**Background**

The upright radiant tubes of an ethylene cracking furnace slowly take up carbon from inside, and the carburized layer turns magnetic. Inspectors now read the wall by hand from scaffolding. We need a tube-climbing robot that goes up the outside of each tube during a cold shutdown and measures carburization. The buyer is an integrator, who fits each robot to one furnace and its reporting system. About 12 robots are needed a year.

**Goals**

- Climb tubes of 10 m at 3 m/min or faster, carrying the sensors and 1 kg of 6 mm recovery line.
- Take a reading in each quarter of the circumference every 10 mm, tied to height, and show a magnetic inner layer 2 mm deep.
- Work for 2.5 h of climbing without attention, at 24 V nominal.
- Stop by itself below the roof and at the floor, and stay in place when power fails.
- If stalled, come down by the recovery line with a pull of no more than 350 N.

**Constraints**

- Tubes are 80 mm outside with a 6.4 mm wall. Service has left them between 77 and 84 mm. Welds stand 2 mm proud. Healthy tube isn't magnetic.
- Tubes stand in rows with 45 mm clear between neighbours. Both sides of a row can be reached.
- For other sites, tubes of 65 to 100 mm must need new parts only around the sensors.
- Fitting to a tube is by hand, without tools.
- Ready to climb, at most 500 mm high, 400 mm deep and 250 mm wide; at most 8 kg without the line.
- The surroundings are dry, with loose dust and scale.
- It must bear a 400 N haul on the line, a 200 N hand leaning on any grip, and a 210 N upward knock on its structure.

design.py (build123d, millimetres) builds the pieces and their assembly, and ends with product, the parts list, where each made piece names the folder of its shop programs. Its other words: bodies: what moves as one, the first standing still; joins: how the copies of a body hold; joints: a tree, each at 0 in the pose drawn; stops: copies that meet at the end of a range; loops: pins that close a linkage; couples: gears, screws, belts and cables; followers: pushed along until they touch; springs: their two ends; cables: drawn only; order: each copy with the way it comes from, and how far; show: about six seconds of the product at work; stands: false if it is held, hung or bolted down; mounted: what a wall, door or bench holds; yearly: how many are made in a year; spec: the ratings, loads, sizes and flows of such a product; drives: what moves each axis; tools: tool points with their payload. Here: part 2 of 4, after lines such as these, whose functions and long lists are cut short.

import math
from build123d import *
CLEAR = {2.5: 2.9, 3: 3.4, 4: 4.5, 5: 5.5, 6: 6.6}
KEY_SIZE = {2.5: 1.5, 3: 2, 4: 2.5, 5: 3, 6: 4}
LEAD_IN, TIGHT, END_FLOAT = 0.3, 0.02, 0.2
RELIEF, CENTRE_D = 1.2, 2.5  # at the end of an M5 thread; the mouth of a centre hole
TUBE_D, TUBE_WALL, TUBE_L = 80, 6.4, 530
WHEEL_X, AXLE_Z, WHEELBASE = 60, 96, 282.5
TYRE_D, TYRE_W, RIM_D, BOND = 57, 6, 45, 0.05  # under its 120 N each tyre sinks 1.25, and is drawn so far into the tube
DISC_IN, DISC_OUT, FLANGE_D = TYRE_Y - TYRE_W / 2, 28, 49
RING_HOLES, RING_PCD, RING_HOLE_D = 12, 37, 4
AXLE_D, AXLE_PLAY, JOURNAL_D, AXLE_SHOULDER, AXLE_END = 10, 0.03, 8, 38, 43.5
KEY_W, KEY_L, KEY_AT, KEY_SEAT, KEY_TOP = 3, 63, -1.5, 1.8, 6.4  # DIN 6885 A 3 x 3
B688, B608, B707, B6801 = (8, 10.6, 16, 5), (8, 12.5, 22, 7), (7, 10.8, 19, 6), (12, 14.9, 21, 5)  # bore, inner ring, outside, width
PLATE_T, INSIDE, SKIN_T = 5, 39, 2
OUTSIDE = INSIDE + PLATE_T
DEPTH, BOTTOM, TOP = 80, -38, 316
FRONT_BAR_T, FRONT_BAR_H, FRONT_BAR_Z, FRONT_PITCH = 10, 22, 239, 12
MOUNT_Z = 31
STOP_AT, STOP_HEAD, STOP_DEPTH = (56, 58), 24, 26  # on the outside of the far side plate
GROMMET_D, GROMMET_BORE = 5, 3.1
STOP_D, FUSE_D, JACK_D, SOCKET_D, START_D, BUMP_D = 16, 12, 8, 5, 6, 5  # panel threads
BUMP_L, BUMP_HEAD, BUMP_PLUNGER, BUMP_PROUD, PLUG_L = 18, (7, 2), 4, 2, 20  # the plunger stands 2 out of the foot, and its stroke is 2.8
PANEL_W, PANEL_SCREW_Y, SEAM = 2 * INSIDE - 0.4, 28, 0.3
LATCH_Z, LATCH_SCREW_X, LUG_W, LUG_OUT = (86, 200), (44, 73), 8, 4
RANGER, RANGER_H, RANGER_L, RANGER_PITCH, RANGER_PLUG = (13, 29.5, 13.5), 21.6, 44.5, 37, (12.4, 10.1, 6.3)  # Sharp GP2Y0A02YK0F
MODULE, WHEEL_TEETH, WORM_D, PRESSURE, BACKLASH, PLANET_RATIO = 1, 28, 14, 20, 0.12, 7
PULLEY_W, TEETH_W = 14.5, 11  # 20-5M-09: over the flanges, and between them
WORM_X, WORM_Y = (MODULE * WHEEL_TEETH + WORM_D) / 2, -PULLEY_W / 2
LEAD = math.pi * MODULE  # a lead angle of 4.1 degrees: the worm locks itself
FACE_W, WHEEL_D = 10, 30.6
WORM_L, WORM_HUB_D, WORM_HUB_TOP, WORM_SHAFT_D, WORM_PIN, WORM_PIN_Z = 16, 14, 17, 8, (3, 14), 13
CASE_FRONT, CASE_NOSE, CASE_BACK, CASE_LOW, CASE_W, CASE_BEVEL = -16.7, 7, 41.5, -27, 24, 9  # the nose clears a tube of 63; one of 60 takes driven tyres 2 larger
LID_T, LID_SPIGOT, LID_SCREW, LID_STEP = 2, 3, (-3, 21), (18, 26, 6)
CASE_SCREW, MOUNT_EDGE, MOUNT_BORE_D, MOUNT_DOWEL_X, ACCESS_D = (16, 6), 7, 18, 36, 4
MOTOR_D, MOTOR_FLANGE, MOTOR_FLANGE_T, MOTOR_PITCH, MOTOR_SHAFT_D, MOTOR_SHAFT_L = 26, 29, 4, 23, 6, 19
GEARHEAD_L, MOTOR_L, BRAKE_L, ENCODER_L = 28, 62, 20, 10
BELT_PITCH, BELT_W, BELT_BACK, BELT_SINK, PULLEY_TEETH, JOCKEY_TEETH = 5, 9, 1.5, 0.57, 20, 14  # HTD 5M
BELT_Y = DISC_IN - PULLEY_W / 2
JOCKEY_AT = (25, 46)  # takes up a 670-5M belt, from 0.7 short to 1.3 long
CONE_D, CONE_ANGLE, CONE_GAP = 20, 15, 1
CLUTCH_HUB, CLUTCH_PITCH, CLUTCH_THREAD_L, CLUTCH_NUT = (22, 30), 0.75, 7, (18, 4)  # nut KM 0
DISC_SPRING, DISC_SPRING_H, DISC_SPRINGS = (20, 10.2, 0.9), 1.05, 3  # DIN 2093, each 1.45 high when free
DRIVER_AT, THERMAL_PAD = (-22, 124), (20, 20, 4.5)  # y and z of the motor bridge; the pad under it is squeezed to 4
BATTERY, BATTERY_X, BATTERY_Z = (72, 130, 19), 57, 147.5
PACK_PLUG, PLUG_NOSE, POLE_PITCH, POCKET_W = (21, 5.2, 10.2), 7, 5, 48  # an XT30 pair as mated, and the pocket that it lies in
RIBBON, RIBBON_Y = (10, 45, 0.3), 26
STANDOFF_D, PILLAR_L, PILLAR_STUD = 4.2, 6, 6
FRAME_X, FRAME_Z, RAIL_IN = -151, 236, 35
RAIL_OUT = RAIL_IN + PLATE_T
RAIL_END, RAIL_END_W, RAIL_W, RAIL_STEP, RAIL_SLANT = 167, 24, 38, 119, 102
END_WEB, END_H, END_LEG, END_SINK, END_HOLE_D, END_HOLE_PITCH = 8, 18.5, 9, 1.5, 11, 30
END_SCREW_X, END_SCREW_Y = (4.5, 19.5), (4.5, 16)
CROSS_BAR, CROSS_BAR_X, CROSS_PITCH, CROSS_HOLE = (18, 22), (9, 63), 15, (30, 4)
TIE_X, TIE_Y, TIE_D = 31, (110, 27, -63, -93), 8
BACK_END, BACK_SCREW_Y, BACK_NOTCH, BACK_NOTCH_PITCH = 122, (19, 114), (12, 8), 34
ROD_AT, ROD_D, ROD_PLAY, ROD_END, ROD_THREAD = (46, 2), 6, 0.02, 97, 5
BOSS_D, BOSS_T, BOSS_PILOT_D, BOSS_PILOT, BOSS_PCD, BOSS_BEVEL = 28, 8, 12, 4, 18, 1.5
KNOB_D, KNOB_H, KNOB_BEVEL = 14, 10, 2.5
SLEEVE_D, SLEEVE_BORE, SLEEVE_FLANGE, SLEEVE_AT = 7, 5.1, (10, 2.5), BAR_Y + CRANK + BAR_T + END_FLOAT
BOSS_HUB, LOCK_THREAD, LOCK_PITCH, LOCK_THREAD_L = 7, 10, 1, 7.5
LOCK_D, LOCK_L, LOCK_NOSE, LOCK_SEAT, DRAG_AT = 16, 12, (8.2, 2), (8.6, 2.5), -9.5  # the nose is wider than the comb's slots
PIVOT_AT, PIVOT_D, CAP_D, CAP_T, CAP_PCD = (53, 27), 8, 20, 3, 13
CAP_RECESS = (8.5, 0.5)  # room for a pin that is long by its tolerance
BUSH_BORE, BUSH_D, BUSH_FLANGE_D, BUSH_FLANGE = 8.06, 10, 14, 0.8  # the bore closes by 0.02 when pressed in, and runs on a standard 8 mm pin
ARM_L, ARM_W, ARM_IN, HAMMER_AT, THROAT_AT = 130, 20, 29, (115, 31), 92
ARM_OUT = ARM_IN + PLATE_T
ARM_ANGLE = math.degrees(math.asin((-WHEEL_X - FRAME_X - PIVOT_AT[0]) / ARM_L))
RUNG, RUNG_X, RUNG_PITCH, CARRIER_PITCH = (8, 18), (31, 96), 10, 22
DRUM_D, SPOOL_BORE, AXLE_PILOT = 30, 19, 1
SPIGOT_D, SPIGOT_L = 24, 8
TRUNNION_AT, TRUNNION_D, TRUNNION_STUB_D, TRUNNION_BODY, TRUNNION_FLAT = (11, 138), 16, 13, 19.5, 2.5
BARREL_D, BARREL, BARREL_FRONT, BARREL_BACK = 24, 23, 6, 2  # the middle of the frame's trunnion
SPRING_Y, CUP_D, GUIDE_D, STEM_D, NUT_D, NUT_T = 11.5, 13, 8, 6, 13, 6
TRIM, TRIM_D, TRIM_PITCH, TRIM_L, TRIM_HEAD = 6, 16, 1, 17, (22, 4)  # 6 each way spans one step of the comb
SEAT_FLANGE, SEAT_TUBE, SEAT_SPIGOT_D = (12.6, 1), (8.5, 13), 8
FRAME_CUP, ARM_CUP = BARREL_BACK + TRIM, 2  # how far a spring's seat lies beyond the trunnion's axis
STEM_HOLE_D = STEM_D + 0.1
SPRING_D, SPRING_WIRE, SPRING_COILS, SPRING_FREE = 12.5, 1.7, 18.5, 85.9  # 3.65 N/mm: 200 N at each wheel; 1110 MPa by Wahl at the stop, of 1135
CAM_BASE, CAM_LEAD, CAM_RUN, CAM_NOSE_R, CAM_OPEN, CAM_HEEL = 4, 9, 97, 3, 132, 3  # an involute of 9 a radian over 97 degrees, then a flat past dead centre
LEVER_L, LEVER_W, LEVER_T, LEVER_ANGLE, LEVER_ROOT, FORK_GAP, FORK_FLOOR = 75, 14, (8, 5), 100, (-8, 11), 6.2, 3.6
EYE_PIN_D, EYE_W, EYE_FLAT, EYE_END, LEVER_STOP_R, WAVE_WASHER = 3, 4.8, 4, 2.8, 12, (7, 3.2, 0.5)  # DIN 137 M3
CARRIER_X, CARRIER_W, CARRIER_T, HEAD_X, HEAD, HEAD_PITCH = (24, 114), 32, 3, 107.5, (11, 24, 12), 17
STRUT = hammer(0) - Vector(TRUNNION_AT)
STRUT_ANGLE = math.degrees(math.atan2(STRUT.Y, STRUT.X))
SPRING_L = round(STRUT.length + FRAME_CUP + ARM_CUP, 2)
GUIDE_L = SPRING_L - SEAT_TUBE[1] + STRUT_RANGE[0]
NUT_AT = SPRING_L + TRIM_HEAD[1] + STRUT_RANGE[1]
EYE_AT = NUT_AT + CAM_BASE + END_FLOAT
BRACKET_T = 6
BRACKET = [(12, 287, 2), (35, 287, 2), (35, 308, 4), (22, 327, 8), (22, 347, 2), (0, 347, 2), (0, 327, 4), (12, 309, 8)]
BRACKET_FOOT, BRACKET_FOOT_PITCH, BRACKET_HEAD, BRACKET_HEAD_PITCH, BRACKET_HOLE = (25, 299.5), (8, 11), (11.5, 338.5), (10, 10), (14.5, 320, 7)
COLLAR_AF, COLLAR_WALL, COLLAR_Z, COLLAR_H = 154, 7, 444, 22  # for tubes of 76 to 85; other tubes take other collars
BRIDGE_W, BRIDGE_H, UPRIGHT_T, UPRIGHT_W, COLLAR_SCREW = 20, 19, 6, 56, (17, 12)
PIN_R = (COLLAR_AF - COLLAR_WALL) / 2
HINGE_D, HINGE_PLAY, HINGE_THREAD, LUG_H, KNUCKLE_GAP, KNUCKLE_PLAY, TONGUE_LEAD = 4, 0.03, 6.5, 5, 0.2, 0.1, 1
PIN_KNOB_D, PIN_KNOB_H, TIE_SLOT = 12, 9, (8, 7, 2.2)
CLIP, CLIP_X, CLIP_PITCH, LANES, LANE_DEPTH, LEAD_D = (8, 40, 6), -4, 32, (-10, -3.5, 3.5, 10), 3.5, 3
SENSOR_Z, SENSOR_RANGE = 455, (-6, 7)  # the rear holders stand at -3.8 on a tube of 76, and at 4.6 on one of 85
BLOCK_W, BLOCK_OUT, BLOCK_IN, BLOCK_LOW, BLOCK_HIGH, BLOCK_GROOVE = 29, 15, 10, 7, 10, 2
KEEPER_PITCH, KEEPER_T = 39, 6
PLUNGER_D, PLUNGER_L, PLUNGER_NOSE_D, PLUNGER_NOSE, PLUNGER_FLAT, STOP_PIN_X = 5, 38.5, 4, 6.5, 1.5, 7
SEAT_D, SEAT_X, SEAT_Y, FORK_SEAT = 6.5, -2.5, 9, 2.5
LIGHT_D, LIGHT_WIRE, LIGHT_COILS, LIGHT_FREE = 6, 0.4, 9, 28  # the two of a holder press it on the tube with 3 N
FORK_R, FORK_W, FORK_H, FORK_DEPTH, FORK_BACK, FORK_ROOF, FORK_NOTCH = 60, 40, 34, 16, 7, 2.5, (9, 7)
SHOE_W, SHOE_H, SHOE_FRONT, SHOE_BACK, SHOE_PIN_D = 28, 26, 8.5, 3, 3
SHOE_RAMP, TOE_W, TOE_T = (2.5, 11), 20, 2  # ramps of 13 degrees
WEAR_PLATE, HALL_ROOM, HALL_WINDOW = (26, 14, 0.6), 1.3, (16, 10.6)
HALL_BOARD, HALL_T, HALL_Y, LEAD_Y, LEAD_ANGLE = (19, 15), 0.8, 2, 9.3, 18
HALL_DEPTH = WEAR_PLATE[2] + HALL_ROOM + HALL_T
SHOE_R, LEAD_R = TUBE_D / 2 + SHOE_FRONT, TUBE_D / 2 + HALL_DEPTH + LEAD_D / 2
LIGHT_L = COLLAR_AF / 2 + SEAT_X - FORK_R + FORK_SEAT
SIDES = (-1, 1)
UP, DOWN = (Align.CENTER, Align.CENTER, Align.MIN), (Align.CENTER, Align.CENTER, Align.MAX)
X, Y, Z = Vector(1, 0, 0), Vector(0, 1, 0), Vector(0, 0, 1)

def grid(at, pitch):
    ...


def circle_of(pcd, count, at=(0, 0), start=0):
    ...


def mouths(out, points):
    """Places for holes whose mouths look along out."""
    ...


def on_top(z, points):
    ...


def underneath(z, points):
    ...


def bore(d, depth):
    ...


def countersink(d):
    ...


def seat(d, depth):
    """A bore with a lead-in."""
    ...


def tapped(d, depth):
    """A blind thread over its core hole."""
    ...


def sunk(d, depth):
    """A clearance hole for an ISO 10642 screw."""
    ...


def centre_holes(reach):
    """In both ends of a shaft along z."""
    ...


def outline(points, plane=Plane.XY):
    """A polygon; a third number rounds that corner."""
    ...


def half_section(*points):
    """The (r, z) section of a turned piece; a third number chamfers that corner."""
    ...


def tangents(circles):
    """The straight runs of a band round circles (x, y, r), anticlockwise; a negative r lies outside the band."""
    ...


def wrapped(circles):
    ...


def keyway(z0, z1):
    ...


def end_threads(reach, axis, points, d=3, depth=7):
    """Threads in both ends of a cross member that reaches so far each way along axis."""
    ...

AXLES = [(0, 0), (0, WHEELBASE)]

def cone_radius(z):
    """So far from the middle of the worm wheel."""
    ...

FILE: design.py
def make_end_block():
    """The origin is the middle of the back edge of its outer face."""
    room = RAIL_IN - END_LEG
    with BuildPart() as block:
        extrude(outline([(-RAIL_IN, 0), (-RAIL_IN, -END_H), (-room, -END_H), (-room, -END_WEB), (room, -END_WEB), (room, -END_H), (RAIL_IN, -END_H), (RAIL_IN, 0)], Plane.YZ), RAIL_END_W, dir=X)
        with on_top(0, [(RAIL_END_W / 2, s * END_HOLE_PITCH / 2) for s in SIDES]):
            bore(END_HOLE_D - 2, END_WEB)
            countersink(END_HOLE_D)
        end_threads(RAIL_IN, Y, [(x, 0, END_SINK - y) for x in END_SCREW_X for y in END_SCREW_Y], depth=6)
    return block.part


def make_cross_bar():
    with BuildPart() as bar:
        Box(*CROSS_BAR, 2 * RAIL_IN)
        end_threads(RAIL_IN, Z, [(0, s * CROSS_PITCH / 2, 0) for s in SIDES])
        with mouths(X, [(CROSS_BAR[0] / 2, CROSS_HOLE[1], s * CROSS_HOLE[0]) for s in SIDES]):
            tapped(2.5, 5)
    return bar.part


def make_tie_bar():
    with BuildPart() as bar:
        revolve(half_section((0, -RAIL_IN), (TIE_D / 2, -RAIL_IN, LEAD_IN), (TIE_D / 2, RAIL_IN, LEAD_IN), (0, RAIL_IN)), Axis.Z)
        end_threads(RAIL_IN, Z, [(0, 0, 0)])
    return bar.part


BACK_SCREWS = [(s * (RAIL_IN + PLATE_T / 2), y) for s in SIDES for y in BACK_SCREW_Y]


def back_plate(notches):
    start = CROSS_BAR[1] / 2
    with BuildPart() as plate:
        with BuildSketch():
            with Locations((0, start + SEAM)):
                Rectangle(2 * RAIL_OUT, BACK_END - start - 2 * SEAM, align=(Align.CENTER, Align.MIN))
            with Locations(*[(x, start) for x in notches]):
                RectangleRounded(BACK_NOTCH[0], 2 * BACK_NOTCH[1], 1, mode=Mode.SUBTRACT)
        extrude(amount=SKIN_T)
        with on_top(SKIN_T, BACK_SCREWS):
            bore(CLEAR[2.5], SKIN_T)
    return plate.part


def make_upper_back_plate():
    return back_plate([0])


def make_lower_back_plate():
    return back_plate([s * BACK_NOTCH_PITCH / 2 for s in SIDES])


RUNG_SCREWS = [(x, s * RUNG_PITCH / 2) for x in RUNG_X for s in SIDES]


def arm_plate(mirrored):
    r = ARM_W / 2
    with BuildPart() as plate:
        extrude(wrapped([(0, 0, r), (ARM_L, 0, r), (*HAMMER_AT, r), (THROAT_AT, 2 * r, -r)]), PLATE_T)
        with on_top(PLATE_T, [(0, 0), HAMMER_AT]):
            seat(BUSH_D, PLATE_T)
        with on_top(PLATE_T, RUNG_SCREWS):
            sunk(3, PLATE_T)
        with on_top(PLATE_T, [(ARM_L, 0)]):
            sunk(5, PLATE_T)
        with underneath(0, [(ARM_L, 0)]):
            bore(JOURNAL_D + 0.05, AXLE_PILOT)
        if mirrored:
            mirror(about=Plane.XY, mode=Mode.REPLACE)
    return plate.part


def make_left_arm_plate():
    return arm_plate(False)


def make_right_arm_plate():
    return arm_plate(True)


def make_arm_rung():
    with BuildPart() as rung:
        Box(*RUNG, 2 * ARM_IN)
        with mouths(-Y, [(0, -RUNG[1] / 2, s * CARRIER_PITCH / 2) for s in SIDES]):
            tapped(2.5, 6)
        end_threads(ARM_IN, Z, [(0, s * RUNG_PITCH / 2, 0) for s in SIDES])
    return rung.part


def make_pivot_bush():
    r, top = (BUSH_D + 0.03) / 2, PLATE_T + BUSH_FLANGE
    with BuildPart() as bush:
        revolve(half_section((0, END_FLOAT), (r, END_FLOAT, LEAD_IN), (r, PLATE_T), (BUSH_FLANGE_D / 2, PLATE_T), (BUSH_FLANGE_D / 2, top), (0, top)), Axis.Z)
        with underneath(END_FLOAT, [(0, 0)]):
            seat(BUSH_BORE, top)
    return bush.part


def make_pivot_cap():
    with BuildPart() as cap:
        revolve(half_section((0, 0), (CAP_D / 2, 0), (CAP_D / 2, CAP_T, LEAD_IN), (0, CAP_T)), Axis.Z)
        with on_top(CAP_T, circle_of(CAP_PCD, 4)):
            sunk(2.5, CAP_T)
        with underneath(0, [(0, 0)]):
            bore(*CAP_RECESS)
    return cap.part


def idler_half(*inner):
    """One disc of an idler wheel, with its bearing seat (608, N7) and its ring of holes; inner is the section on toward the wheel's middle."""
    rim, flange = (RIM_D - BOND) / 2, DISC_IN + TYRE_W
    with BuildPart() as half:
        revolve(half_section(*inner, (rim, DISC_IN, 0.5), (rim, flange), (FLANGE_D / 2, flange), (FLANGE_D / 2, DISC_OUT, LEAD_IN), (0, DISC_OUT)), Axis.Z)
        with on_top(DISC_OUT, [(0, 0)]):
            seat(B608[2] - TIGHT / 2, B608[3])
            bore(SPOOL_BORE, 2 * DISC_OUT)
        with on_top(DISC_OUT, circle_of(RING_PCD, RING_HOLES, start=15)):
            bore(RING_HOLE_D, DISC_OUT - DISC_IN)
    return half.part


def make_idler_spool():
    """One disc and the drum. The encoder's ring goes over the drum before the second disc is pressed in."""
    with BuildPart() as spool:
        add(idler_half((0, -DISC_IN), (DRUM_D / 2, -DISC_IN, LEAD_IN), (DRUM_D / 2, DISC_IN)))
        with underneath(-DISC_IN, [(0, 0)]):
            seat(SPIGOT_D, SPIGOT_L + 0.5)
    return spool.part


def make_idler_disc():
    r, end = (SPIGOT_D + 0.04) / 2, DISC_IN - SPIGOT_L
    return idler_half((0, end), (r, end, 0.5), (r, DISC_IN))


def make_idler_axle():
    shoulder, reach = DISC_OUT - B608[3], ARM_IN + AXLE_PILOT
    end = [(AXLE_D / 2, shoulder), (JOURNAL_D / 2, shoulder), (JOURNAL_D / 2, reach, LEAD_IN), (0, reach)]
    with BuildPart() as axle:
        revolve(half_section(*[(p[0], -p[1], *p[2:]) for p in end[::-1]], *end), Axis.Z)
        end_threads(reach, Z, [(0, 0, 0)], 5, 9.5)
    return axle.part


def make_frame_trunnion():
    """Its flattened barrel is tapped for the two trim screws; the springs come from +x."""
    stub, shoulder = (TRUNNION_STUB_D - 0.05) / 2, RAIL_IN - 0.1
    end = [(BARREL_D / 2, BARREL), (TRUNNION_D / 2, BARREL), (TRUNNION_D / 2, shoulder), (stub, shoulder), (stub, RAIL_OUT, 0.5), (0, RAIL_OUT)]
    with BuildPart() as pin:
        revolve(half_section(*[(p[0], -p[1], *p[2:]) for p in end[::-1]], *end), Axis.Z)
        with Locations((BARREL_FRONT + BARREL_D / 2, 0, 0), (-BARREL_BACK - BARREL_D / 2, 0, 0)):
            Box(BARREL_D, BARREL_D, 2 * BARREL + 1, mode=Mode.SUBTRACT)
        with mouths(X, [(BARREL_FRONT, 0, s * SPRING_Y) for s in SIDES]):
            bore(TRIM_D, BARREL_D)
    return pin.part


def make_arm_trunnion():
    """A cross pin with two cups for the springs, which open toward +x. Its necks clear the tyres."""
    shoulder, reach = ARM_IN - 0.1, ARM_OUT + BUSH_FLANGE
    end = [(TRUNNION_D / 2, TRUNNION_BODY), (BUSH_D / 2, TRUNNION_BODY), (BUSH_D / 2, shoulder), (PIVOT_D / 2, shoulder), (PIVOT_D / 2, reach, 0.5), (0, reach)]
    with BuildPart() as pin:
        revolve(half_section(*[(p[0], -p[1], *p[2:]) for p in end[::-1]], *end), Axis.Z)
        with Locations((TRUNNION_FLAT, 0, 0)):
            Box(TRUNNION_D, TRUNNION_D, 2 * TRUNNION_BODY + 1, align=(Align.MIN, Align.CENTER, Align.CENTER), mode=Mode.SUBTRACT)
        with mouths(X, [(TRUNNION_FLAT, 0, s * SPRING_Y) for s in SIDES]):
            bore(CUP_D, TRUNNION_FLAT + ARM_CUP)
            bore(5, TRUNNION_D)
        centre_holes(reach)
    return pin.part


TRIM_RELIEF = 1.5 * TRIM_PITCH


def make_trim_screw():
    """A knurled cup for one spring; the rod's stops move with it. For each size of tube the four are turned until 4 is left under nut and cam, which is 200 N at the wheel.
    The spring keeps it where it is set. The origin is under its head"""
    r, neck, (head, top) = TRIM_D / 2, (TRIM_D - TRIM_RELIEF) / 2, (TRIM_HEAD[0] / 2, TRIM_HEAD[1])
    with BuildPart() as screw:
        revolve(half_section((0, -TRIM_L), (r, -TRIM_L, 0.5), (r, -TRIM_RELIEF), (neck, -TRIM_RELIEF), (neck, 0), (head, 0, LEAD_IN), (head, top, LEAD_IN), (0, top)), Axis.Z)
        with underneath(-TRIM_L, [(0, 0)]):
            bore(CUP_D, TRIM_L + SEAT_FLANGE[1])
            bore(SEAT_SPIGOT_D, TRIM_L + top)
    return screw.part


def make_spring_seat():
    """Pressed into the trim screw's floor. Its tube reaches into the spring and guides the rod against the cam's side thrust. The origin is where the spring bears"""
    tube, (flange, floor), spigot, end = SEAT_TUBE[0] / 2, (SEAT_FLANGE[0] / 2, SEAT_FLANGE[1]), (SEAT_SPIGOT_D + 0.04) / 2, TRIM_HEAD[1] - END_FLOAT
    with BuildPart() as guide:
        revolve(half_section((0, -SEAT_TUBE[1]), (tube, -SEAT_TUBE[1], LEAD_IN), (tube, 0), (flange, 0), (flange, floor), (spigot, floor), (spigot, end, LEAD_IN), (0, end)), Axis.Z)
        with underneath(-SEAT_TUBE[1], [(0, 0)]):
            seat(STEM_HOLE_D, SEAT_TUBE[1] + end)
    return guide.part


GUIDE_TIP, GUIDE_END, GUIDE_THREAD = TRUNNION_D / 2 - ARM_CUP, math.ceil(NUT_AT + NUT_T), 10
DRAW_END = EYE_AT + EYE_END


def spring_rod(end, bevel):
    """Screwed into the arm's trunnion. Its shoulder ends the arm's swing inward."""
    with BuildPart() as rod:
        revolve(half_section((0, -GUIDE_TIP), (2.5, -GUIDE_TIP, 0.5), (2.5, -RELIEF), (1.9, -RELIEF), (1.9, 0), (GUIDE_D / 2, 0), (GUIDE_D / 2, GUIDE_L, LEAD_IN), (STEM_D / 2, GUIDE_L),
                             (STEM_D / 2, end, bevel), (0, end)), Axis.Z)
    return rod.part


def make_guide_rod():
    """Guides a spring. Its nut ends the arm's swing outward."""
    return spring_rod(GUIDE_END, 0.7)


def make_draw_rod():
    """Guides the other spring, and ends in a flat eye for the cam lever. It is set with its eye across while the threadlocker is wet"""
    with BuildPart() as rod:
        add(spring_rod(DRAW_END, 1))
        with Locations(*[(s * (EYE_W + STEM_D) / 2, 0, EYE_AT - EYE_FLAT) for s in SIDES]):
            Box(STEM_D, STEM_D, EYE_FLAT + EYE_END, align=UP, mode=Mode.SUBTRACT)
        with mouths(X, [(EYE_W / 2, 0, EYE_AT)]):
            bore(EYE_PIN_D, EYE_W)
    return rod.part


def polar(degrees, along, across=0):
    return Vector(along, across).rotate(Axis.Z, degrees)


def cam_point(turn, inside=0):
    """Where the cam's involute touches the trim screw, with the lever opened so far."""
    return polar(-turn, CAM_BASE + CAM_LEAD * math.radians(turn) - inside, -CAM_LEAD)


FORK_TOE = Vector(CAM_BASE, STEM_D / 2)  # the fork's floor meets the rod here when the lever is shut
FORK_ANGLE = math.degrees(math.atan2(FORK_TOE.Y, FORK_TOE.X) + math.acos(FORK_FLOOR / FORK_TOE.length))
LEVER_STOP = polar(-CAM_OPEN, LEVER_STOP_R, -(STEM_D + EYE_PIN_D) / 2)  # a pin across the fork meets the rod when it is open


def make_cam_lever():
    """One throw of 45 N draws the arm 14 off the tube against both springs (310 N), so that the frame hooks on and off slack; on its flat it stays open by itself.
    Shut, it lies along the back plate, 4 clear of the trim screw, and two wave washers keep it there. The origin is its pin, and the trim screw lies toward +x"""
    nose, root = cam_point(CAM_RUN, CAM_NOSE_R), Vector(LEVER_ROOT)
    flat = nose + polar(-CAM_OPEN, CAM_NOSE_R)
    heel = polar(-CAM_OPEN, flat.dot(polar(-CAM_OPEN, 1)), -CAM_HEEL)
    front = [root + polar(LEVER_ANGLE, along, -LEVER_T[0] / 2) for along in (0, LEVER_L)]
    back = [p + polar(LEVER_ANGLE, 0, t) for p, t in zip(front, LEVER_T)]
    with BuildPart() as lever:
        with BuildSketch() as sketch:
            with BuildLine():
                Spline(*[cam_point(CAM_RUN * k / 8) for k in range(9)], tangents=[polar(-turn, 0, -1) for turn in (0, CAM_RUN)])
                RadiusArc(cam_point(CAM_RUN), flat, CAM_NOSE_R)
                Polyline(flat, heel, back[0], back[1])
                TangentArc(back[1], front[1], tangent=back[1] - back[0])
                Polyline(front[1], front[0], (CAM_BASE, CAM_BASE), cam_point(0))
            make_face()
            for corner, r in ((heel, 1), (back[0], 30), (front[0], 8)):
                fillet(sketch.vertices().sort_by_distance(corner)[0], r)
        extrude(amount=LEVER_W / 2, both=True)
        with Locations(Rot(0, 0, FORK_ANGLE) * Pos(FORK_FLOOR, 0, 0)):
            Box(LEVER_L, LEVER_L, FORK_GAP, align=(Align.MAX, Align.CENTER, Align.CENTER), mode=Mode.SUBTRACT)
        Hole((EYE_PIN_D + 0.05) / 2)
        with Locations(LEVER_STOP):
            Hole(EYE_PIN_D / 2)
    return lever.part


def make_adjuster_nut():
    """Keeps the spring loaded off the tube. It is set once, on the bench."""
    with BuildPart() as nut:
        revolve(half_section((STEM_D / 2, 0), (NUT_D / 2, 0, 0.5), (NUT_D / 2, NUT_T, 0.5), (STEM_D / 2, NUT_T)), Axis.Z)
        with mouths(X, [(NUT_D / 2, 0, NUT_T / 2)]):  # a set screw locks it
            bore(3, NUT_D / 2)
    return nut.part


def plain_tube(outside, inside, length):
    with BuildPart() as tube:
        Cylinder(outside / 2, length, align=UP)
        Hole(inside / 2)
    return tube.part


def make_clamp_spring():
    return plain_tube(SPRING_D, SPRING_D - 2 * SPRING_WIRE, SPRING_L)


def make_rod_boss():
    """Its threaded hub carries the lock collar."""
    pilot, hub, relief, top = (BOSS_PILOT_D - 0.04) / 2, LOCK_THREAD / 2, 1.5 * LOCK_PITCH, BOSS_T + BOSS_HUB
    with BuildPart() as boss:
        revolve(half_section((0, -BOSS_PILOT), (pilot, -BOSS_PILOT, 0.5), (pilot, 0), (BOSS_D / 2, 0), (BOSS_D / 2, BOSS_T, BOSS_BEVEL),
                             (hub - relief / 2, BOSS_T), (hub - relief / 2, BOSS_T + relief), (hub, BOSS_T + relief), (hub, top, 0.5), (0, top)), Axis.Z)
        with underneath(-BOSS_PILOT, [(0, 0)]):
            seat(ROD_D, BOSS_PILOT + top)
        with on_top(BOSS_T, circle_of(BOSS_PCD, 4, start=45)):
            sunk(2.5, BOSS_T)
        with mouths(-X, [(-BOSS_D / 2, 0, BOSS_T / 2)]):  # set screw
            bore(4, BOSS_D / 2)
    return boss.part


def make_lock_collar():
    """Knurled. Screwed out, it clamps the side bar against the rod's sleeve (400 N at 0.8 N m), with its nose in the seat at the slot's end; that only enters over a rod that is home.
    A nylon-tipped screw drags on the thread and keeps it where it is left. The origin is its shoulder"""
    r, nose = LOCK_D / 2, LOCK_NOSE[0] / 2
    with BuildPart() as collar:
        revolve(half_section((0, -LOCK_L), (r, -LOCK_L, 0.5), (r, 0, 0.5), (nose, 0), (nose, LOCK_NOSE[1], LEAD_IN), (0, LOCK_NOSE[1])), Axis.Z)
        with underneath(-LOCK_L, [(0, 0)]):
            bore(LOCK_THREAD, LOCK_THREAD_L)
            bore(LOCK_THREAD - LOCK_PITCH, LOCK_THREAD_L + 2 * LOCK_PITCH)
            bore(ROD_D + 0.1, LOCK_L + LOCK_NOSE[1])
        with mouths(-X, [(-r, 0, DRAG_AT)]):
            bore(3, r)
    return collar.part


def make_cross_rod():
    """Hardened and ground: a hand's 200 N on a knob bends it with 550 MPa. Each knob draws a sleeve against its step."""
    tip = ROD_END + ROD_THREAD
    end = [((ROD_D - ROD_PLAY) / 2, SLEEVE_AT), (2.5, SLEEVE_AT), (2.5, tip, 0.5), (0, tip)]
    with BuildPart() as rod:
        revolve(half_section(*[(p[0], -p[1], *p[2:]) for p in end[::-1]], *end), Axis.Z)
    return rod.part


def make_rod_sleeve():
    """Its flange backs the side bar against the lock collar, and is bevelled to lead the bar in."""
    flange, length = SLEEVE_FLANGE[0] / 2, ROD_END - SLEEVE_AT
    with BuildPart() as sleeve:
        revolve(half_section((0, 0), (flange, 0, 0.8), (flange, SLEEVE_FLANGE[1], 1), (SLEEVE_D / 2, SLEEVE_FLANGE[1]), (SLEEVE_D / 2, length), (0, length)), Axis.Z)
        Hole(SLEEVE_BORE / 2)
    return sleeve.part


def make_rod_knob():
    with BuildPart() as grip:
        revolve(half_section((0, 0), (KNOB_D / 2, 0, KNOB_BEVEL), (KNOB_D / 2, KNOB_H, KNOB_BEVEL), (0, KNOB_H)), Axis.Z)
        with underneath(0, [(0, 0)]):
            tapped(5, ROD_THREAD + RELIEF)
    return grip.part


CARRIER_SCREWS = [(x, s * CARRIER_PITCH / 2) for x in RUNG_X for s in SIDES]
HEAD_SCREWS = [(HEAD_X, s * HEAD_PITCH / 2) for s in SIDES]


def make_encoder_carrier():
    """Lies on the rungs of the lower arm, and holds the height encoder's head to the wheel's drum."""
    with BuildPart() as carrier:
        with BuildSketch():
            with Locations((sum(CARRIER_X) / 2, 0)):
                RectangleRounded(CARRIER_X[1] - CARRIER_X[0], CARRIER_W, 2)
            with Locations((sum(RUNG_X) / 2, 0)):
                SlotOverall(RUNG_X[1] - RUNG_X[0] - 2 * RUNG[0], 3, mode=Mode.SUBTRACT)
        extrude(amount=CARRIER_T)
        with on_top(CARRIER_T, CARRIER_SCREWS + HEAD_SCREWS):
            bore(CLEAR[2.5], CARRIER_T)
        with on_top(CARRIER_T, [(HEAD_X, 0)]):
            bore(7, CARRIER_T)
    return carrier.part


# ================================================================ sensor collar
def collar_bracket(far):
    """The origin is the middle of its four lower screws."""
    own = lambda p: (p[0] - BRACKET_FOOT[0], p[1] - BRACKET_FOOT[1], *p[2:])
    with BuildPart() as bracket:
        extrude(outline([own(p) for p in BRACKET]), BRACKET_T)
        with on_top(BRACKET_T, grid((0, 0), BRACKET_FOOT_PITCH) + grid(own(BRACKET_HEAD), BRACKET_HEAD_PITCH)):
            sunk(2.5, BRACKET_T)
        with on_top(BRACKET_T, [own(BRACKET_HOLE[:2])]):
            bore(BRACKET_HOLE[2], BRACKET_T)
            countersink(BRACKET_HOLE[2] + 2)
        if far:
            mirror(about=Plane.XY, mode=Mode.REPLACE)
    return bracket.part


def make_near_bracket():
    return collar_bracket(False)


def make_far_bracket():
    return collar_bracket(True)


def make_bridge():
    """The collar sits in its inside corner, which is the origin."""
    head = (BRACKET_HEAD[0] + WHEEL_X - COLLAR_AF / 2, BRACKET_HEAD[1] + AXLE_Z - COLLAR_Z)
    with BuildPart() as bridge:
        with Locations((UPRIGHT_T, 0, 0)):
            Box(BRIDGE_W, 2 * OUTSIDE, BRIDGE_H, align=(Align.MAX, Align.CENTER, Align.MAX))
            Box(UPRIGHT_T, UPRIGHT_W, COLLAR_H, align=(Align.MAX, Align.CENTER, Align.MIN))
        with mouths(X, [(UPRIGHT_T, s * COLLAR_SCREW[0], COLLAR_SCREW[1]) for s in SIDES]):
            sunk(3, UPRIGHT_T)
        end_threads(OUTSIDE, Y, [(x, 0, z) for x, z in grid(head, BRACKET_HEAD_PITCH)], 2.5, 7)
        with underneath(-BRIDGE_H, [(CLIP_X, s * CLIP_PITCH / 2) for s in SIDES]):
            tapped(2.5, 7)
    return bridge.part


def make_lead_clip():
    """Under the bridge. The four sensor leads are pushed into it, and stay clear of the upper wheel"""
    with BuildPart() as clip:
        Box(*CLIP, align=DOWN)
        with mouths(X, [(CLIP[0] / 2, y, -LANE_DEPTH) for y in LANES]):
            bore(LEAD_D + 0.1, CLIP[0])
        with Locations(*[(0, y, -LANE_DEPTH) for y in LANES]):
            Box(CLIP[0], 0.8 * LEAD_D, CLIP[2], align=DOWN, mode=Mode.SUBTRACT)
        with on_top(0, [(0, s * CLIP_PITCH / 2) for s in SIDES]):
            bore(CLEAR[2.5], CLIP[2])
    return clip.part


NOTCH_Z = SENSOR_Z - BLOCK_LOW - COLLAR_Z


def tongue():
    """Its nose is bevelled above and below, and leads the fork on. The origin is its middle on the pin's axis."""
    half, top, tip = COLLAR_WALL / 2, COLLAR_H / 2 - LUG_H - KNUCKLE_PLAY, COLLAR_WALL / 2 + TONGUE_LEAD
    with BuildPart() as part:
        with BuildSketch():
            SlotCenterPoint((0, -(half + KNUCKLE_GAP) / 2), (0, 0), COLLAR_WALL)
        extrude(amount=top)
        revolve(outline([(half - TONGUE_LEAD, top), (tip, top - 2 * TONGUE_LEAD), (tip, top)], Plane.XZ), Axis.Z, 180, mode=Mode.SUBTRACT)
        with on_top(top, [(s * tip, 0) for s in SIDES]):  # where the cutter runs out
            countersink(4 * TONGUE_LEAD)
        mirror(about=Plane.XY)
    return part.part


def collar_segment(quarters):
    """Part of an octagon about the tube's axis. It starts at +x with a fork, whose lower lug is tapped for the pin, and ends with a tongue."""
    half, back, sweep_angle = COLLAR_WALL / 2, COLLAR_WALL / 2 + KNUCKLE_GAP, 90 * quarters
    knuckle = tongue()
    with BuildPart() as segment:
        with BuildSketch() as ring:
            RegularPolygon(COLLAR_AF / 2, 8, major_radius=False, rotation=22.5)
            fillet(ring.vertices(), 1.5)
            with BuildSketch(mode=Mode.SUBTRACT) as room:
                RegularPolygon(COLLAR_AF / 2 - COLLAR_WALL, 8, major_radius=False, rotation=22.5)
                fillet(room.vertices(), 6)
            with Locations((back if quarters == 1 else -COLLAR_AF, back)):
                Rectangle(2 * COLLAR_AF, COLLAR_AF, align=(Align.MIN, Align.MIN), mode=Mode.INTERSECT)
        extrude(amount=COLLAR_H)
        for z in (0, COLLAR_H - LUG_H):
            with BuildSketch(Plane.XY.offset(z)):
                SlotCenterPoint((PIN_R, back / 2), (PIN_R, 0), COLLAR_WALL)
            extrude(amount=LUG_H)
        with Locations(Rot(0, 0, sweep_angle) * Pos(PIN_R, 0, COLLAR_H / 2)):
            add(knuckle)
        with on_top(COLLAR_H, [(PIN_R, 0), circle_of(2 * PIN_R, 4)[quarters]]):
            bore(HINGE_D, COLLAR_H)
        for angle in range(45, sweep_angle, 90):
            with Locations(Rot(0, 0, angle) * Pos(PIN_R, 0, COLLAR_H)):
                Box(2 * COLLAR_WALL, BLOCK_W + 0.1, COLLAR_H - NOTCH_Z, align=DOWN, mode=Mode.SUBTRACT)
                with GridLocations(0, KEEPER_PITCH, 1, 2):
                    tapped(3, 7)
    return segment.part


def make_collar_gate():
    """With its pins unscrewed it comes off: on a tube in a row, both gates are fitted from behind, like the clamp frame."""
    return collar_segment(1)


def make_collar_half():
    with BuildPart() as half:
        add(collar_segment(2))
        with mouths(Y, [(s * COLLAR_SCREW[0], COLLAR_AF / 2, COLLAR_SCREW[1]) for s in SIDES]):
            bore(3, COLLAR_WALL)
        with BuildSketch(Plane.YZ):  # slots for the ties of the sensor leads
            with Locations((TIE_SLOT[0], COLLAR_SCREW[1])):
                SlotOverall(*TIE_SLOT[1:], rotation=90)
        extrude(amount=COLLAR_AF, both=True, mode=Mode.SUBTRACT)
    return half.part


def make_collar_pin():
    """A thumb screw with a knurled head and a plain shank; its tip screws into the fork's lower lug."""
    shank, head, top = (HINGE_D - HINGE_PLAY) / 2, PIN_KNOB_D / 2, COLLAR_H + PIN_KNOB_H
    with BuildPart() as pin:
        revolve(half_section((0, 0), (shank, 0, 0.5), (shank, COLLAR_H), (head, COLLAR_H, 2), (head, top, 1.5), (0, top)), Axis.Z)
    return pin.part


KEEPER_TONGUE = COLLAR_Z + COLLAR_H - (SENSOR_Z + BLOCK_HIGH - BLOCK_GROOVE)

def make_keeper():
    """Closes a notch of the collar; its tongue holds the guide block down and in."""
    with BuildPart() as keeper:
        with BuildSketch():
            SlotCenterToCenter(KEEPER_PITCH, COLLAR_WALL + 0.5, rotation=90)
        extrude(amount=KEEPER_T)
        Box(COLLAR_WALL, BLOCK_W - 0.2, KEEPER_TONGUE, align=DOWN)
        with on_top(KEEPER_T, [(0, s * KEEPER_PITCH / 2) for s in SIDES]):
            bore(CLEAR[3], KEEPER_T)
            bore(5.7, 3)
    return keeper.part


STOP_PIN_AT, STOP_PIN_HOLE = (STOP_PIN_X, PLUNGER_FLAT + 1.05), 1.95


def make_guide_block():
    """Guides the plunger over its whole length, between two springs. The origin is where the plunger's axis passes the collar's outer face."""
    with BuildPart() as block:
        with BuildSketch(Plane.XY.offset(-BLOCK_LOW)):
            with Locations(((BLOCK_OUT - BLOCK_IN) / 2, 0)):
                RectangleRounded(BLOCK_OUT + BLOCK_IN, BLOCK_W, 1.5)
        extrude(amount=BLOCK_LOW + BLOCK_HIGH)
        with Locations((-COLLAR_WALL / 2, 0, BLOCK_HIGH)):
            Box(COLLAR_WALL + 0.1, BLOCK_W, BLOCK_GROOVE, align=DOWN, mode=Mode.SUBTRACT)
        with mouths(-X, [(-BLOCK_IN, 0, 0)]):
            seat(PLUNGER_D + 0.1, BLOCK_IN + BLOCK_OUT)
        with mouths(-X, [(-BLOCK_IN, s * SEAT_Y, 0) for s in SIDES]):
            seat(SEAT_D, BLOCK_IN + SEAT_X)
        with underneath(-BLOCK_LOW, [STOP_PIN_AT]):
            bore(STOP_PIN_HOLE, 14)
    return block.part


def make_plunger():
    """The stop pin lies in its flat, ends its travel and keeps it from turning."""
    nose = (PLUNGER_NOSE_D + 0.03) / 2
    pin = COLLAR_AF / 2 + STOP_PIN_X - FORK_R
    with BuildPart() as plunger:
        revolve(half_section((0, -PLUNGER_NOSE), (nose, -PLUNGER_NOSE, LEAD_IN), (nose, 0), (PLUNGER_D / 2, 0), (PLUNGER_D / 2, PLUNGER_L, 0.5), (0, PLUNGER_L)), Axis.Z)
        with Locations((0, PLUNGER_FLAT, pin - 1 - SENSOR_RANGE[1])):
            Box(PLUNGER_D, PLUNGER_D, SENSOR_RANGE[1] - SENSOR_RANGE[0] + 2, align=(Align.CENTER, Align.MIN, Align.MIN), mode=Mode.SUBTRACT)
    return plunger.part


def make_sensor_spring():
    return plain_tube(LIGHT_D, LIGHT_D - 2 * LIGHT_WIRE, LIGHT_L)


def make_sensor_fork():
    """The origin is the middle of its back; the tube lies toward -x."""
    h, d = FORK_H / 2, FORK_DEPTH
    with BuildPart() as fork:
        extrude(outline([(0, -h, 6), (0, h, 6), (4 - d, h), (-d, h - 6), (-d, 6 - h), (4 - d, -h)], Plane.XZ), FORK_W / 2, both=True)
        room = SHOE_W / 2 + 0.3
        extrude(outline([(-room, -h), (room, -h), (room, h - FORK_ROOF, 3.5), (-room, h - FORK_ROOF, 3.5)], Plane.YZ.offset(-FORK_BACK)), -d, mode=Mode.SUBTRACT)
        with Locations((-d, 0, h)):
            Box(FORK_NOTCH[1], FORK_NOTCH[0], FORK_ROOF, align=(Align.MIN, Align.CENTER, Align.MAX), mode=Mode.SUBTRACT)
        with mouths(X, [(0, 0, 0)]):
            bore(PLUNGER_NOSE_D, FORK_BACK)
        with mouths(X, [(0, s * SEAT_Y, 0) for s in SIDES]):
            bore(SEAT_D, FORK_SEAT)
        with mouths(Y, [(SHOE_R - FORK_R, FORK_W / 2, 0)]):
            bore(SHOE_PIN_D - TIGHT, FORK_W)
    return fork.part


LEAD_WAY = Vector(math.sin(math.radians(LEAD_ANGLE)), 0, -math.cos(math.radians(LEAD_ANGLE)))


def make_sensor_shoe():
    """Rides on its wear plate, and over welds of up to 2 by its ramps. The Hall board, its magnet and the end of its lead go in from behind and are potted in epoxy.
    The origin is its pivot."""
    h, flat, (rise, run) = SHOE_H / 2, WEAR_PLATE[1] / 2, SHOE_RAMP
    tip, heel = rise - SHOE_FRONT, rise + TOE_T - SHOE_FRONT
    upper = [(SHOE_BACK, h), (heel, h), (heel, flat + run), (tip, flat + run), (-SHOE_FRONT, flat)]
    with BuildPart() as shoe:
        extrude(outline(upper + [(x, -z) for x, z in upper[::-1]], Plane.XZ), SHOE_W / 2, both=True)
        with BuildSketch(Plane.YZ):
            RectangleRounded(SHOE_W, SHOE_H, 4)
            RectangleRounded(TOE_W, 2 * (flat + run), 3)
        extrude(amount=SHOE_FRONT, both=True, mode=Mode.INTERSECT)
        with BuildSketch(Plane.YZ.offset(-SHOE_FRONT)):
            Rectangle(SHOE_W, WEAR_PLATE[1] + 0.2)
        extrude(amount=WEAR_PLATE[2], mode=Mode.SUBTRACT)
        with BuildSketch(Plane.YZ):
            with Locations((HALL_Y + 1, 0)):
                RectangleRounded(*HALL_WINDOW, 1)
        extrude(amount=-SHOE_FRONT, mode=Mode.SUBTRACT)
        with BuildSketch(Plane.YZ.offset(HALL_DEPTH - HALL_T - SHOE_FRONT)):
            with Locations((HALL_Y, 0)):
                RectangleRounded(HALL_BOARD[0] + 0.4, HALL_BOARD[1] + 0.4, 1.5)
        extrude(amount=SHOE_FRONT + SHOE_BACK, mode=Mode.SUBTRACT)
        with mouths(-LEAD_WAY, [(LEAD_R - SHOE_R, LEAD_Y, 0)]):  # the lead leaves away from the tube
            bore(LEAD_D + 0.3, SHOE_H)
        with mouths(Y, [(0, SHOE_W / 2, 0)]):
            bore(SHOE_PIN_D + 0.3, SHOE_W)
    return shoe.part


# ================================================================ bought parts
def key_socket(d, top, depth):
    with BuildSketch(Plane.XY.offset(top)) as hexagon:
        RegularPolygon(d / 2, 6, major_radius=False)
    extrude(hexagon.sketch, -depth, mode=Mode.SUBTRACT)


def sunk_screw(d, length):
    with BuildPart() as screw:
        revolve(half_section((0, -length), (d / 2, -length, 0.1 * d), (d / 2, -0.62 * d), (1.12 * d, 0), (0, 0)), Axis.Z)
        key_socket(KEY_SIZE[d], 0, 0.44 * d)
    return screw.part


def cap_screw(d, length):
    with BuildPart() as screw:
        revolve(half_section((0, -length), (d / 2, -length, 0.12 * d), (d / 2, 0), (0.75 * d + 0.5, 0), (0.75 * d + 0.5, d, 0.1 * d), (0, d)), Axis.Z)
        key_socket(0.83 * d, d, 0.55 * d)
    return screw.part


def button_screw(d, length):
    with BuildPart() as screw:
        revolve(half_section((0, -length), (d / 2, -length, 0.12 * d), (d / 2, 0), (0.95 * d, 0), (0.95 * d, 0.08 * d), (0.8 * d, 0.3 * d), (0.42 * d, 0.55 * d), (0, 0.55 * d)), Axis.Z)
        key_socket(KEY_SIZE[d], 0.55 * d, 0.35 * d)
    return screw.part


def set_screw(d, length):
    with BuildPart() as screw:
        revolve(half_section((0, -length), (d / 2, -length, 0.12 * d), (d / 2, 0), (0, 0)), Axis.Z)
        key_socket(d / 2, 0, 0.39 * d)
    return screw.part


def hex_nut(d, across, height):
    with BuildPart() as nut:
        with BuildSketch():
            RegularPolygon(across / 2, 6, major_radius=False)
            Circle(d / 2, mode=Mode.SUBTRACT)
        extrude(amount=height)
    return nut.part


def stepped(*steps, hole=0):
    """A round part from steps (d, z0, z1)."""
    with BuildPart() as part:
        for d, z0, z1 in steps:
            with Locations((0, 0, z0)):
                Cylinder(d / 2, z1 - z0, align=UP)
        if hole:
            Hole(hole / 2)
    return part.part


def dowel(d, length):
    with BuildPart() as pin:
        revolve(half_section((0, 0), (d / 2, 0, 0.1 * d), (d / 2, length, 0.1 * d), (0, length)), Axis.Z)
    return pin.part


def bearing(size):
    """Inner ring and outer ring."""
    hole, ring, outside, width = size
    with BuildPart() as outer:
        revolve(half_section((ring / 2 + 0.05, 0), (outside / 2, 0, LEAD_IN), (outside / 2, width, LEAD_IN), (ring / 2 + 0.05, width)), Axis.Z)
    with BuildPart() as inner:
        revolve(half_section((hole / 2, 0, 0.2), (ring / 2, 0), (ring / 2, width), (hole / 2, width, 0.2)), Axis.Z)
    return inner.part, outer.part


def e_clip(groove, outside, thickness):
    with BuildPart() as clip:
        with BuildSketch():
            Circle(outside / 2)
            Circle(groove / 2, mode=Mode.SUBTRACT)
            Rectangle(outside, groove * 7 / 8, align=(Align.MIN, Align.CENTER), mode=Mode.SUBTRACT)
        extrude(amount=thickness)
    return clip.part


def sleeve_grommet(length):
    return stepped((GROMMET_D, -length, 0), (GROMMET_D + 2, 0, 1), hole=GROMMET_BORE)


def make_pillar():
    with BuildPart() as pillar:
        add(hex_nut(3, 5.5, PILLAR_L))
        add(stepped((3, -PILLAR_STUD, 1.5)))
    return pillar.part


WORM_TIP, WORM_ROOT, HOB_TIP = [WORM_D / 2 + k * MODULE for k in (1, -1.25, 1.25)]


def worm_gap(r):
    """Half the width of the worm's groove at radius r."""
    return LEAD / 4 + (r - WORM_D / 2) * math.tan(math.radians(PRESSURE))


def make_worm():
    """One start, right hand"""
    half, hub = WORM_L / 2, WORM_HUB_D / 2
    with BuildPart() as worm:
        revolve(half_section((0, -half), (WORM_TIP, -half, 0.8), (WORM_TIP, half, 0.8), (hub, half), (hub, WORM_HUB_TOP), (0, WORM_HUB_TOP)), Axis.Z)
        groove = outline([(r, s * worm_gap(r)) for r, s in ((WORM_ROOT, -1), (WORM_TIP + 0.2, -1), (WORM_TIP + 0.2, 1), (WORM_ROOT, 1))], Plane.XZ)
        with BuildLine(mode=Mode.PRIVATE) as path:
            Helix(LEAD, LEAD, WORM_D / 2)
        turn = sweep(groove, path.wire(), is_frenet=True, mode=Mode.PRIVATE)
        for k in range(-3, 3):
            with Locations((0, 0, k * LEAD)):
                add(turn, mode=Mode.SUBTRACT)
        with on_top(WORM_HUB_TOP, [(0, 0)]):
            seat(WORM_SHAFT_D, half + WORM_HUB_TOP)
        with mouths(X, [(hub, 0, WORM_PIN_Z)]):
            bore(WORM_PIN[0], WORM_HUB_D)
    return worm.part


def wheel_flank(radius, z, side):
    """The point of a flank at this radius and z: as far round from +x as the worm's thread sweeps while it rolls past."""
    def swept(angle):
        x = WORM_X - radius * math.cos(angle)
        thread = (LEAD + BACKLASH) / 2 - worm_gap(math.hypot(x, z)) + side * LEAD * math.atan2(z, x) / (2 * math.pi)
        return angle + (thread - radius * math.sin(angle)) / (MODULE * WHEEL_TEETH / 2)

    reach = math.acos(min(1, (WORM_X - math.sqrt(HOB_TIP**2 - z * z)) / radius))
    angle = side * max(swept(reach * k / 20) for k in range(-20, 21))
    return (radius * math.cos(angle), radius * math.sin(angle), z)


def tooth_gap(z):
    root, rim = WORM_X - math.sqrt(HOB_TIP**2 - z * z), WHEEL_D / 2 + 0.2
    flanks = [[wheel_flank(root + (rim - root) * share, z, side) for share in (0, 0.15, 0.4, 0.7, 1)] for side in SIDES]
    with BuildLine(mode=Mode.PRIVATE) as gap:
        Spline(*flanks[0])
        Line(flanks[0][-1], flanks[1][-1])
        Spline(*flanks[1][::-1])
        Line(flanks[1][0], flanks[0][0])
    return Face(gap.wire())


def make_worm_wheel():
    """Throated: rim and teeth curve round the worm, and meet it along lines. Its bore is the clutch's two cones.
    Flank pressure by DIN 3996 is 235 MPa climbing and 370 when the clutch slips, of 425"""
    face = FACE_W / 2
    with BuildPart() as wheel:
        revolve(half_section((cone_radius(0), 0), (CONE_D / 2, -face), (WHEEL_D / 2, -face), (WHEEL_D / 2, face), (CONE_D / 2, face)), Axis.Z)
        Torus(WORM_X, WORM_D / 2 - MODULE, mode=Mode.SUBTRACT)
        gap = loft([tooth_gap(k * (face + 0.1) / 3) for k in range(-3, 4)], mode=Mode.PRIVATE)
        with PolarLocations(0, WHEEL_TEETH, 180 / WHEEL_TEETH):
            add(gap, mode=Mode.SUBTRACT)
    return wheel.part


def make_disc_spring():
    """As fitted, about its middle; its rim points down."""
    (outside, inside, t), half = DISC_SPRING, DISC_SPRING_H / 2
    with BuildPart() as spring:
        revolve(half_section((outside / 2, -half), (outside / 2, t - half), (inside / 2, half), (inside / 2, half - t)), Axis.Z)
    return spring.part


def make_clutch_nut():
    r, height = CLUTCH_NUT[0] / 2, CLUTCH_NUT[1]
    with BuildPart() as nut:
        revolve(half_section((AXLE_D / 2, 0), (r, 0, 1), (r, height), (AXLE_D / 2, height)), Axis.Z)
        with PolarLocations(r, 4):  # for the hook spanner
            Box(4, 3, height, align=UP, mode=Mode.SUBTRACT)
    return nut.part


def make_key():
    with BuildPart() as key:
        with BuildSketch(Plane.YZ):
            SlotOverall(KEY_L, KEY_W, rotation=90)
        extrude(amount=KEY_W)
    return key.part


def tip_radius(teeth):
    return teeth * BELT_PITCH / 2 / math.pi - BELT_SINK


def toothed_pulley(teeth, hole):
    r = tip_radius(teeth)
    with BuildPart() as pulley:
        with BuildSketch():
            Circle(r)
            with PolarLocations(r - 0.6, teeth):
                Circle(1.6, mode=Mode.SUBTRACT)
        extrude(amount=TEETH_W / 2, both=True)
        Hole(hole / 2)
    return pulley.part


def make_pulley():
    r = tip_radius(PULLEY_TEETH)
    with BuildPart() as pulley:
        add(toothed_pulley(PULLEY_TEETH, AXLE_D))
        with Locations(*[(0, 0, s * (TEETH_W + 1) / 2) for s in SIDES]):
            Cylinder(r + 2, 1)
        Cylinder(r - 3, PULLEY_W)
        Hole(AXLE_D / 2)
        keyway(-PULLEY_W / 2, PULLEY_W / 2)
    return pulley.part


def make_jockey_pulley():
    with BuildPart() as pulley:
        add(toothed_pulley(JOCKEY_TEETH, 8.05))
        for side in SIDES:
            with mouths(Z * side, [(0, 0, side * TEETH_W / 2)]):
                bore(11, 1.55)
    return pulley.part


def make_jockey_stud():
    half = TEETH_W / 2
    with BuildPart() as stud:
        add(stepped((5, -half - 8, -half), (10, -half, 1.5 - half), (8, -half, half), (10, half - 1.5, half)))
        key_socket(4, half, 3)
    return stud.part


def make_belt():
    """Its teeth are drawn on the free runs only"""
    wheels = [(0, 0, tip_radius(PULLEY_TEETH)), (*JOCKEY_AT, tip_radius(JOCKEY_TEETH)), (0, WHEELBASE, tip_radius(PULLEY_TEETH))]
    teeth = [a + (b - a).normalized() * s for a, b in tangents(wheels) for s in range(10, int((b - a).length) - 9, BELT_PITCH)]
    with BuildPart() as belt:
        with BuildSketch():
            add(wrapped([(x, y, r + BELT_BACK) for x, y, r in wheels]))
            add(wrapped(wheels), mode=Mode.SUBTRACT)
            with Locations(*teeth):
                Circle(1.45)
        extrude(amount=BELT_W / 2, both=True)
    return belt.part


def make_gearhead():
    with BuildPart() as head:
        with BuildSketch():
            RectangleRounded(MOTOR_FLANGE, MOTOR_FLANGE, 3)
        extrude(amount=MOTOR_FLANGE_T)
        add(stepped((MOUNT_BORE_D - 0.04, -2, 0), (MOTOR_D, 0, GEARHEAD_L), hole=MOTOR_SHAFT_D + 0.05))
        with on_top(GEARHEAD_L, [(0, 0)]):
            bore(20, GEARHEAD_L - 10)
        with on_top(MOTOR_FLANGE_T, grid((0, 0), (MOTOR_PITCH, MOTOR_PITCH))):
            bore(CLEAR[3], MOTOR_FLANGE_T)
        Hole((MOTOR_SHAFT_D + 0.05) / 2)
    return head.part


def make_gearhead_output():
    """Planet carrier and shaft."""
    with BuildPart() as output:
        add(stepped((MOTOR_SHAFT_D - 0.02, -MOTOR_SHAFT_L, 10.05), (19.5, 10.05, 18)))
        with Locations((MOTOR_SHAFT_D / 2 - 0.5, 0, -MOTOR_SHAFT_L)):
            Box(2, MOTOR_SHAFT_D, 12, align=(Align.MIN, Align.CENTER, Align.MIN), mode=Mode.SUBTRACT)
    return output.part


def make_motor():
    with BuildPart() as motor:
        revolve(half_section((1.525, 0), (MOTOR_D / 2, 0, 0.5), (MOTOR_D / 2, MOTOR_L, 0.5), (1.525, MOTOR_L), (1.525, MOTOR_L - 8), (7.5, MOTOR_L - 8), (7.5, 6), (1.525, 6)), Axis.Z)
    return motor.part


def make_motor_rotor():
    """Sun pinion, armature, and the tail shaft that carries the brake's disc and the encoder's magnet."""
    return stepped((5, -9.5, -1), (3, -1, MOTOR_L + BRAKE_L + ENCODER_L - 3), (14, 6.05, MOTOR_L - 8.05), (20, MOTOR_L + 3, MOTOR_L + 5))


def make_brake():
    with BuildPart() as brake:
        revolve(half_section((10.5, 0), (MOTOR_D / 2, 0, 0.5), (MOTOR_D / 2, BRAKE_L, 0.5), (1.6, BRAKE_L), (1.6, 5.2), (10.5, 5.2)), Axis.Z)
    return brake.part


def make_motor_encoder():
    with BuildPart() as encoder:
        revolve(half_section((1.6, 0), (12, 0), (12, ENCODER_L, 1), (0, ENCODER_L), (0, ENCODER_L - 2.5), (1.6, ENCODER_L - 2.5)), Axis.Z)
    return encoder.part


def make_battery():
    """Seven cells lie across it, with the protection board along one side; its lead comes out at the lower end."""
    with BuildPart() as pack:
        with BuildSketch():
            RectangleRounded(*BATTERY[:2], 4)
        extrude(amount=BATTERY[2])
        fillet(pack.edges().filter_by(Plane.XY), 2)
    return pack.part


def make_pull_ribbon():
    """Bonded to the pack's upper end; the long leg lies free under the cover, and tips the pack out of its tray"""
    (width, length, t), end, top = RIBBON, -BATTERY[1] / 2, BATTERY[2]
    with BuildPart() as ribbon:
        section = [(end, 3), (end, top, 2), (end + length, top), (end + length, top + t), (end - t, top + t, 2 + t), (end - t, 3)]
        extrude(outline(section, Plane.YZ), width / 2, both=True)
    return ribbon.part


def make_toggle_latch():
    """The origin is on the side plate at the cover's outer face. Base, lever and bail are drawn as one, shut past dead centre"""
    first, second = [x - DEPTH for x in LATCH_SCREW_X]
    with BuildPart() as latch:
        with BuildSketch():
            with Locations(((first + second) / 2, 0)):
                SlotCenterToCenter(second - first, 7)
        extrude(amount=1.2)
        extrude(outline([(first + 3.5, 1), (second - 3.5, 1), (second - 3.5, 7, 2), (second - 11, 9, 3), (first + 3.5, 7.5, 1)], Plane.XZ), 6, both=True)
        with Locations((second - 7.5, 0, 5.5)):  # the gap between lever and hinge
            Box(1.5, 12, 6, align=UP, mode=Mode.SUBTRACT)
        with BuildSketch(Plane.XY.offset(1.6)):  # bail
            with Locations((-10.5, 0)):
                RectangleRounded(24.2, 18, 3.5)
                RectangleRounded(21, 14.8, 2, mode=Mode.SUBTRACT)
        extrude(amount=1.6)
        with on_top(1.2, [(first, 0), (second, 0)]):
            bore(2.7, 1.2)
    return latch.part


def make_ranger():
    """Looks up for the furnace's roof, and its socket points toward -x."""
    eyes = [(0, -8), (0, 8)]
    with BuildPart() as ranger:
        with BuildSketch():
            SlotOverall(RANGER_L, RANGER_L - RANGER_PITCH, rotation=90)
        extrude(amount=1.5)
        with BuildSketch():
            RectangleRounded(*RANGER[:2], 2)
        extrude(amount=RANGER[2])
        with BuildSketch(Plane.XY.offset(RANGER[2])):
            with Locations(*eyes):
                RectangleRounded(12, 13, 5)
        extrude(amount=RANGER_H - RANGER[2])
        chamfer(ranger.edges().group_by(Axis.Z)[-1], 1.5)
        Box(*RANGER_PLUG, align=(Align.MAX, Align.CENTER, Align.MIN))
        with on_top(RANGER_H, eyes):
            bore(7, 1)
        with on_top(1.5, [(0, s * RANGER_PITCH / 2) for s in SIDES]):
            bore(3.2, 1.5)
    return ranger.part


def make_antenna():
    with BuildPart() as antenna:
        add(stepped((SOCKET_D, -PLATE_T - 3, 0), (7, 0, 3)))
        with Locations(Location((0, 5, 4.3), (90, 0, 0))):
            Cylinder(4, 19)
    return antenna.part


def make_plug():
    with BuildPart() as plug:
        revolve(half_section((SOCKET_D / 2, 0), (3.25, 0), (3.25, PLUG_L - 6), (2.2, PLUG_L), (0, PLUG_L), (0, 3.2), (SOCKET_D / 2, 3.2)), Axis.Z)
    return plug.part


def plug_half(socket):
    """The halves of the XT30 pair meet near its middle, and the plug's nose reaches toward -x."""
    (length, t, width), seam = PACK_PLUG, 2.5
    with BuildPart() as half:
        with Locations((seam, 0, 0)):
            Box(length / 2 + (seam if socket else -seam), t, width, align=(Align.MAX if socket else Align.MIN, Align.CENTER, Align.MIN))
        with Locations((seam, 0, width / 2)):
            Box(PLUG_NOSE, t - 1.2, width - 1.2, align=(Align.MAX, Align.CENTER, Align.CENTER), mode=Mode.SUBTRACT if socket else Mode.ADD)
    return half.part


def make_battery_plug():
    return plug_half(False)


def make_battery_socket():
    return plug_half(True)


def make_thermal_pad():
    with BuildPart() as pad:
        Box(*THERMAL_PAD, align=UP)
    return pad.part


def make_stop_button():
    with BuildPart() as button:
        add(stepped((15, -STOP_DEPTH, -14), (STOP_D, -14, 0), (18, 0, 3), (12, 3, 7), (STOP_HEAD, 7, 13)))
        fillet(button.edges().group_by(Axis.Z)[-1], 3)
    return button.part


def make_bump_switch():
    with BuildPart() as switch:
        add(hex_nut(3, *BUMP_HEAD))
        add(stepped((BUMP_D, -BUMP_L, 0), (3, 0, BUMP_HEAD[1] + BUMP_PLUNGER)))
    return switch.part


def make_wear_plate():
    with BuildPart() as plate:
        Box(*WEAR_PLATE, align=UP)
    return plate.part


def make_read_head():
    with BuildPart() as head:
        Box(*HEAD, align=DOWN)
        with on_top(0, [(0, s * HEAD_PITCH / 2) for s in SIDES]):
            bore(2.5, 7)
    return head.part


def make_charging_socket():
    with BuildPart() as jack:
        add(stepped((6.5, -13, -8), (JACK_D, -8, 0), (10, 0, 2)))
        with on_top(2, [(0, 0)]):
            bore(5.7, 11)
        add(stepped((2, -9, 1)))
    return jack.part


def make_tube():
    return plain_tube(TUBE_D, TUBE_D - 2 * TUBE_WALL, TUBE_L)


# ================================================================ where things lie
def facing(at, out):
    """At a point, with z along out; x stays x where it can."""
    return Plane(Vector(at), x_dir=Y if abs(out.X) > 0.5 else X, z_dir=out).location


FLAT = Rot(90, 0, 0)  # a plate drawn in x and y stands upright, its z toward the near side
body = Pos(WHEEL_X, 0, AXLE_Z)
frame = Pos(FRAME_X, 0, FRAME_Z) * FLAT
ends = [frame, frame * Rot(180, 0, 0)]  # upper, lower
arms = [end * Pos(*PIVOT_AT) * Rot(0, 0, 90 - ARM_ANGLE) for end in ends]
cups = [end * Pos(*TRUNNION_AT) * Rot(0, 0, STRUT_ANGLE) for end in ends]
struts = [cup * Pos(STRUT.length, 0, 0) * Rot(0, 0, 180) for cup in cups]
rods = [strut * Pos(-ARM_CUP, 0, s * SPRING_Y) * Rot(0, 90, 0) for strut in struts for s in SIDES]
draw_rods, guide_rods = [rods[0], rods[3]], [rods[1], rods[2]]  # on the far side, on the near side
trims = [rod * Pos(0, 0, SPRING_L) for rod in rods]
levers = [rod * Plane((0, 0, EYE_AT), x_dir=-Z, z_dir=X).location for rod in draw_rods]
idlers = [arm * Pos(ARM_L, 0, 0) for arm in arms]
axles = [body * Pos(x, 0, z) * FLAT for x, z in AXLES]
worm_axis = body * Pos(WORM_X, WORM_Y, 0) * Rot(0, 0, 180)
worm_wheel = axles[0] * Pos(0, 0, -WORM_Y)
foot_cap = worm_axis * Pos(0, 0, CASE_LOW)
gearmotor = worm_axis * Pos(0, 0, MOUNT_Z + FRONT_BAR_H)
lid = body * facing((0, WORM_Y + CASE_W / 2 - LID_T, 0), Y)
jockey = body * Pos(JOCKEY_AT[0], BELT_Y, JOCKEY_AT[1]) * FLAT
carrier = arms[1] * Pos(0, -RUNG[1] / 2, 0) * Rot(90, 0, 0)
sensors = [Rot(0, 0, angle) * Pos(0, 0, SENSOR_Z) for angle in (-45, 45, 135, 225)]
light_seats = [sensor * Pos(FORK_R - FORK_SEAT, s * SEAT_Y, 0) * Rot(0, 90, 0) for sensor in sensors for s in SIDES]
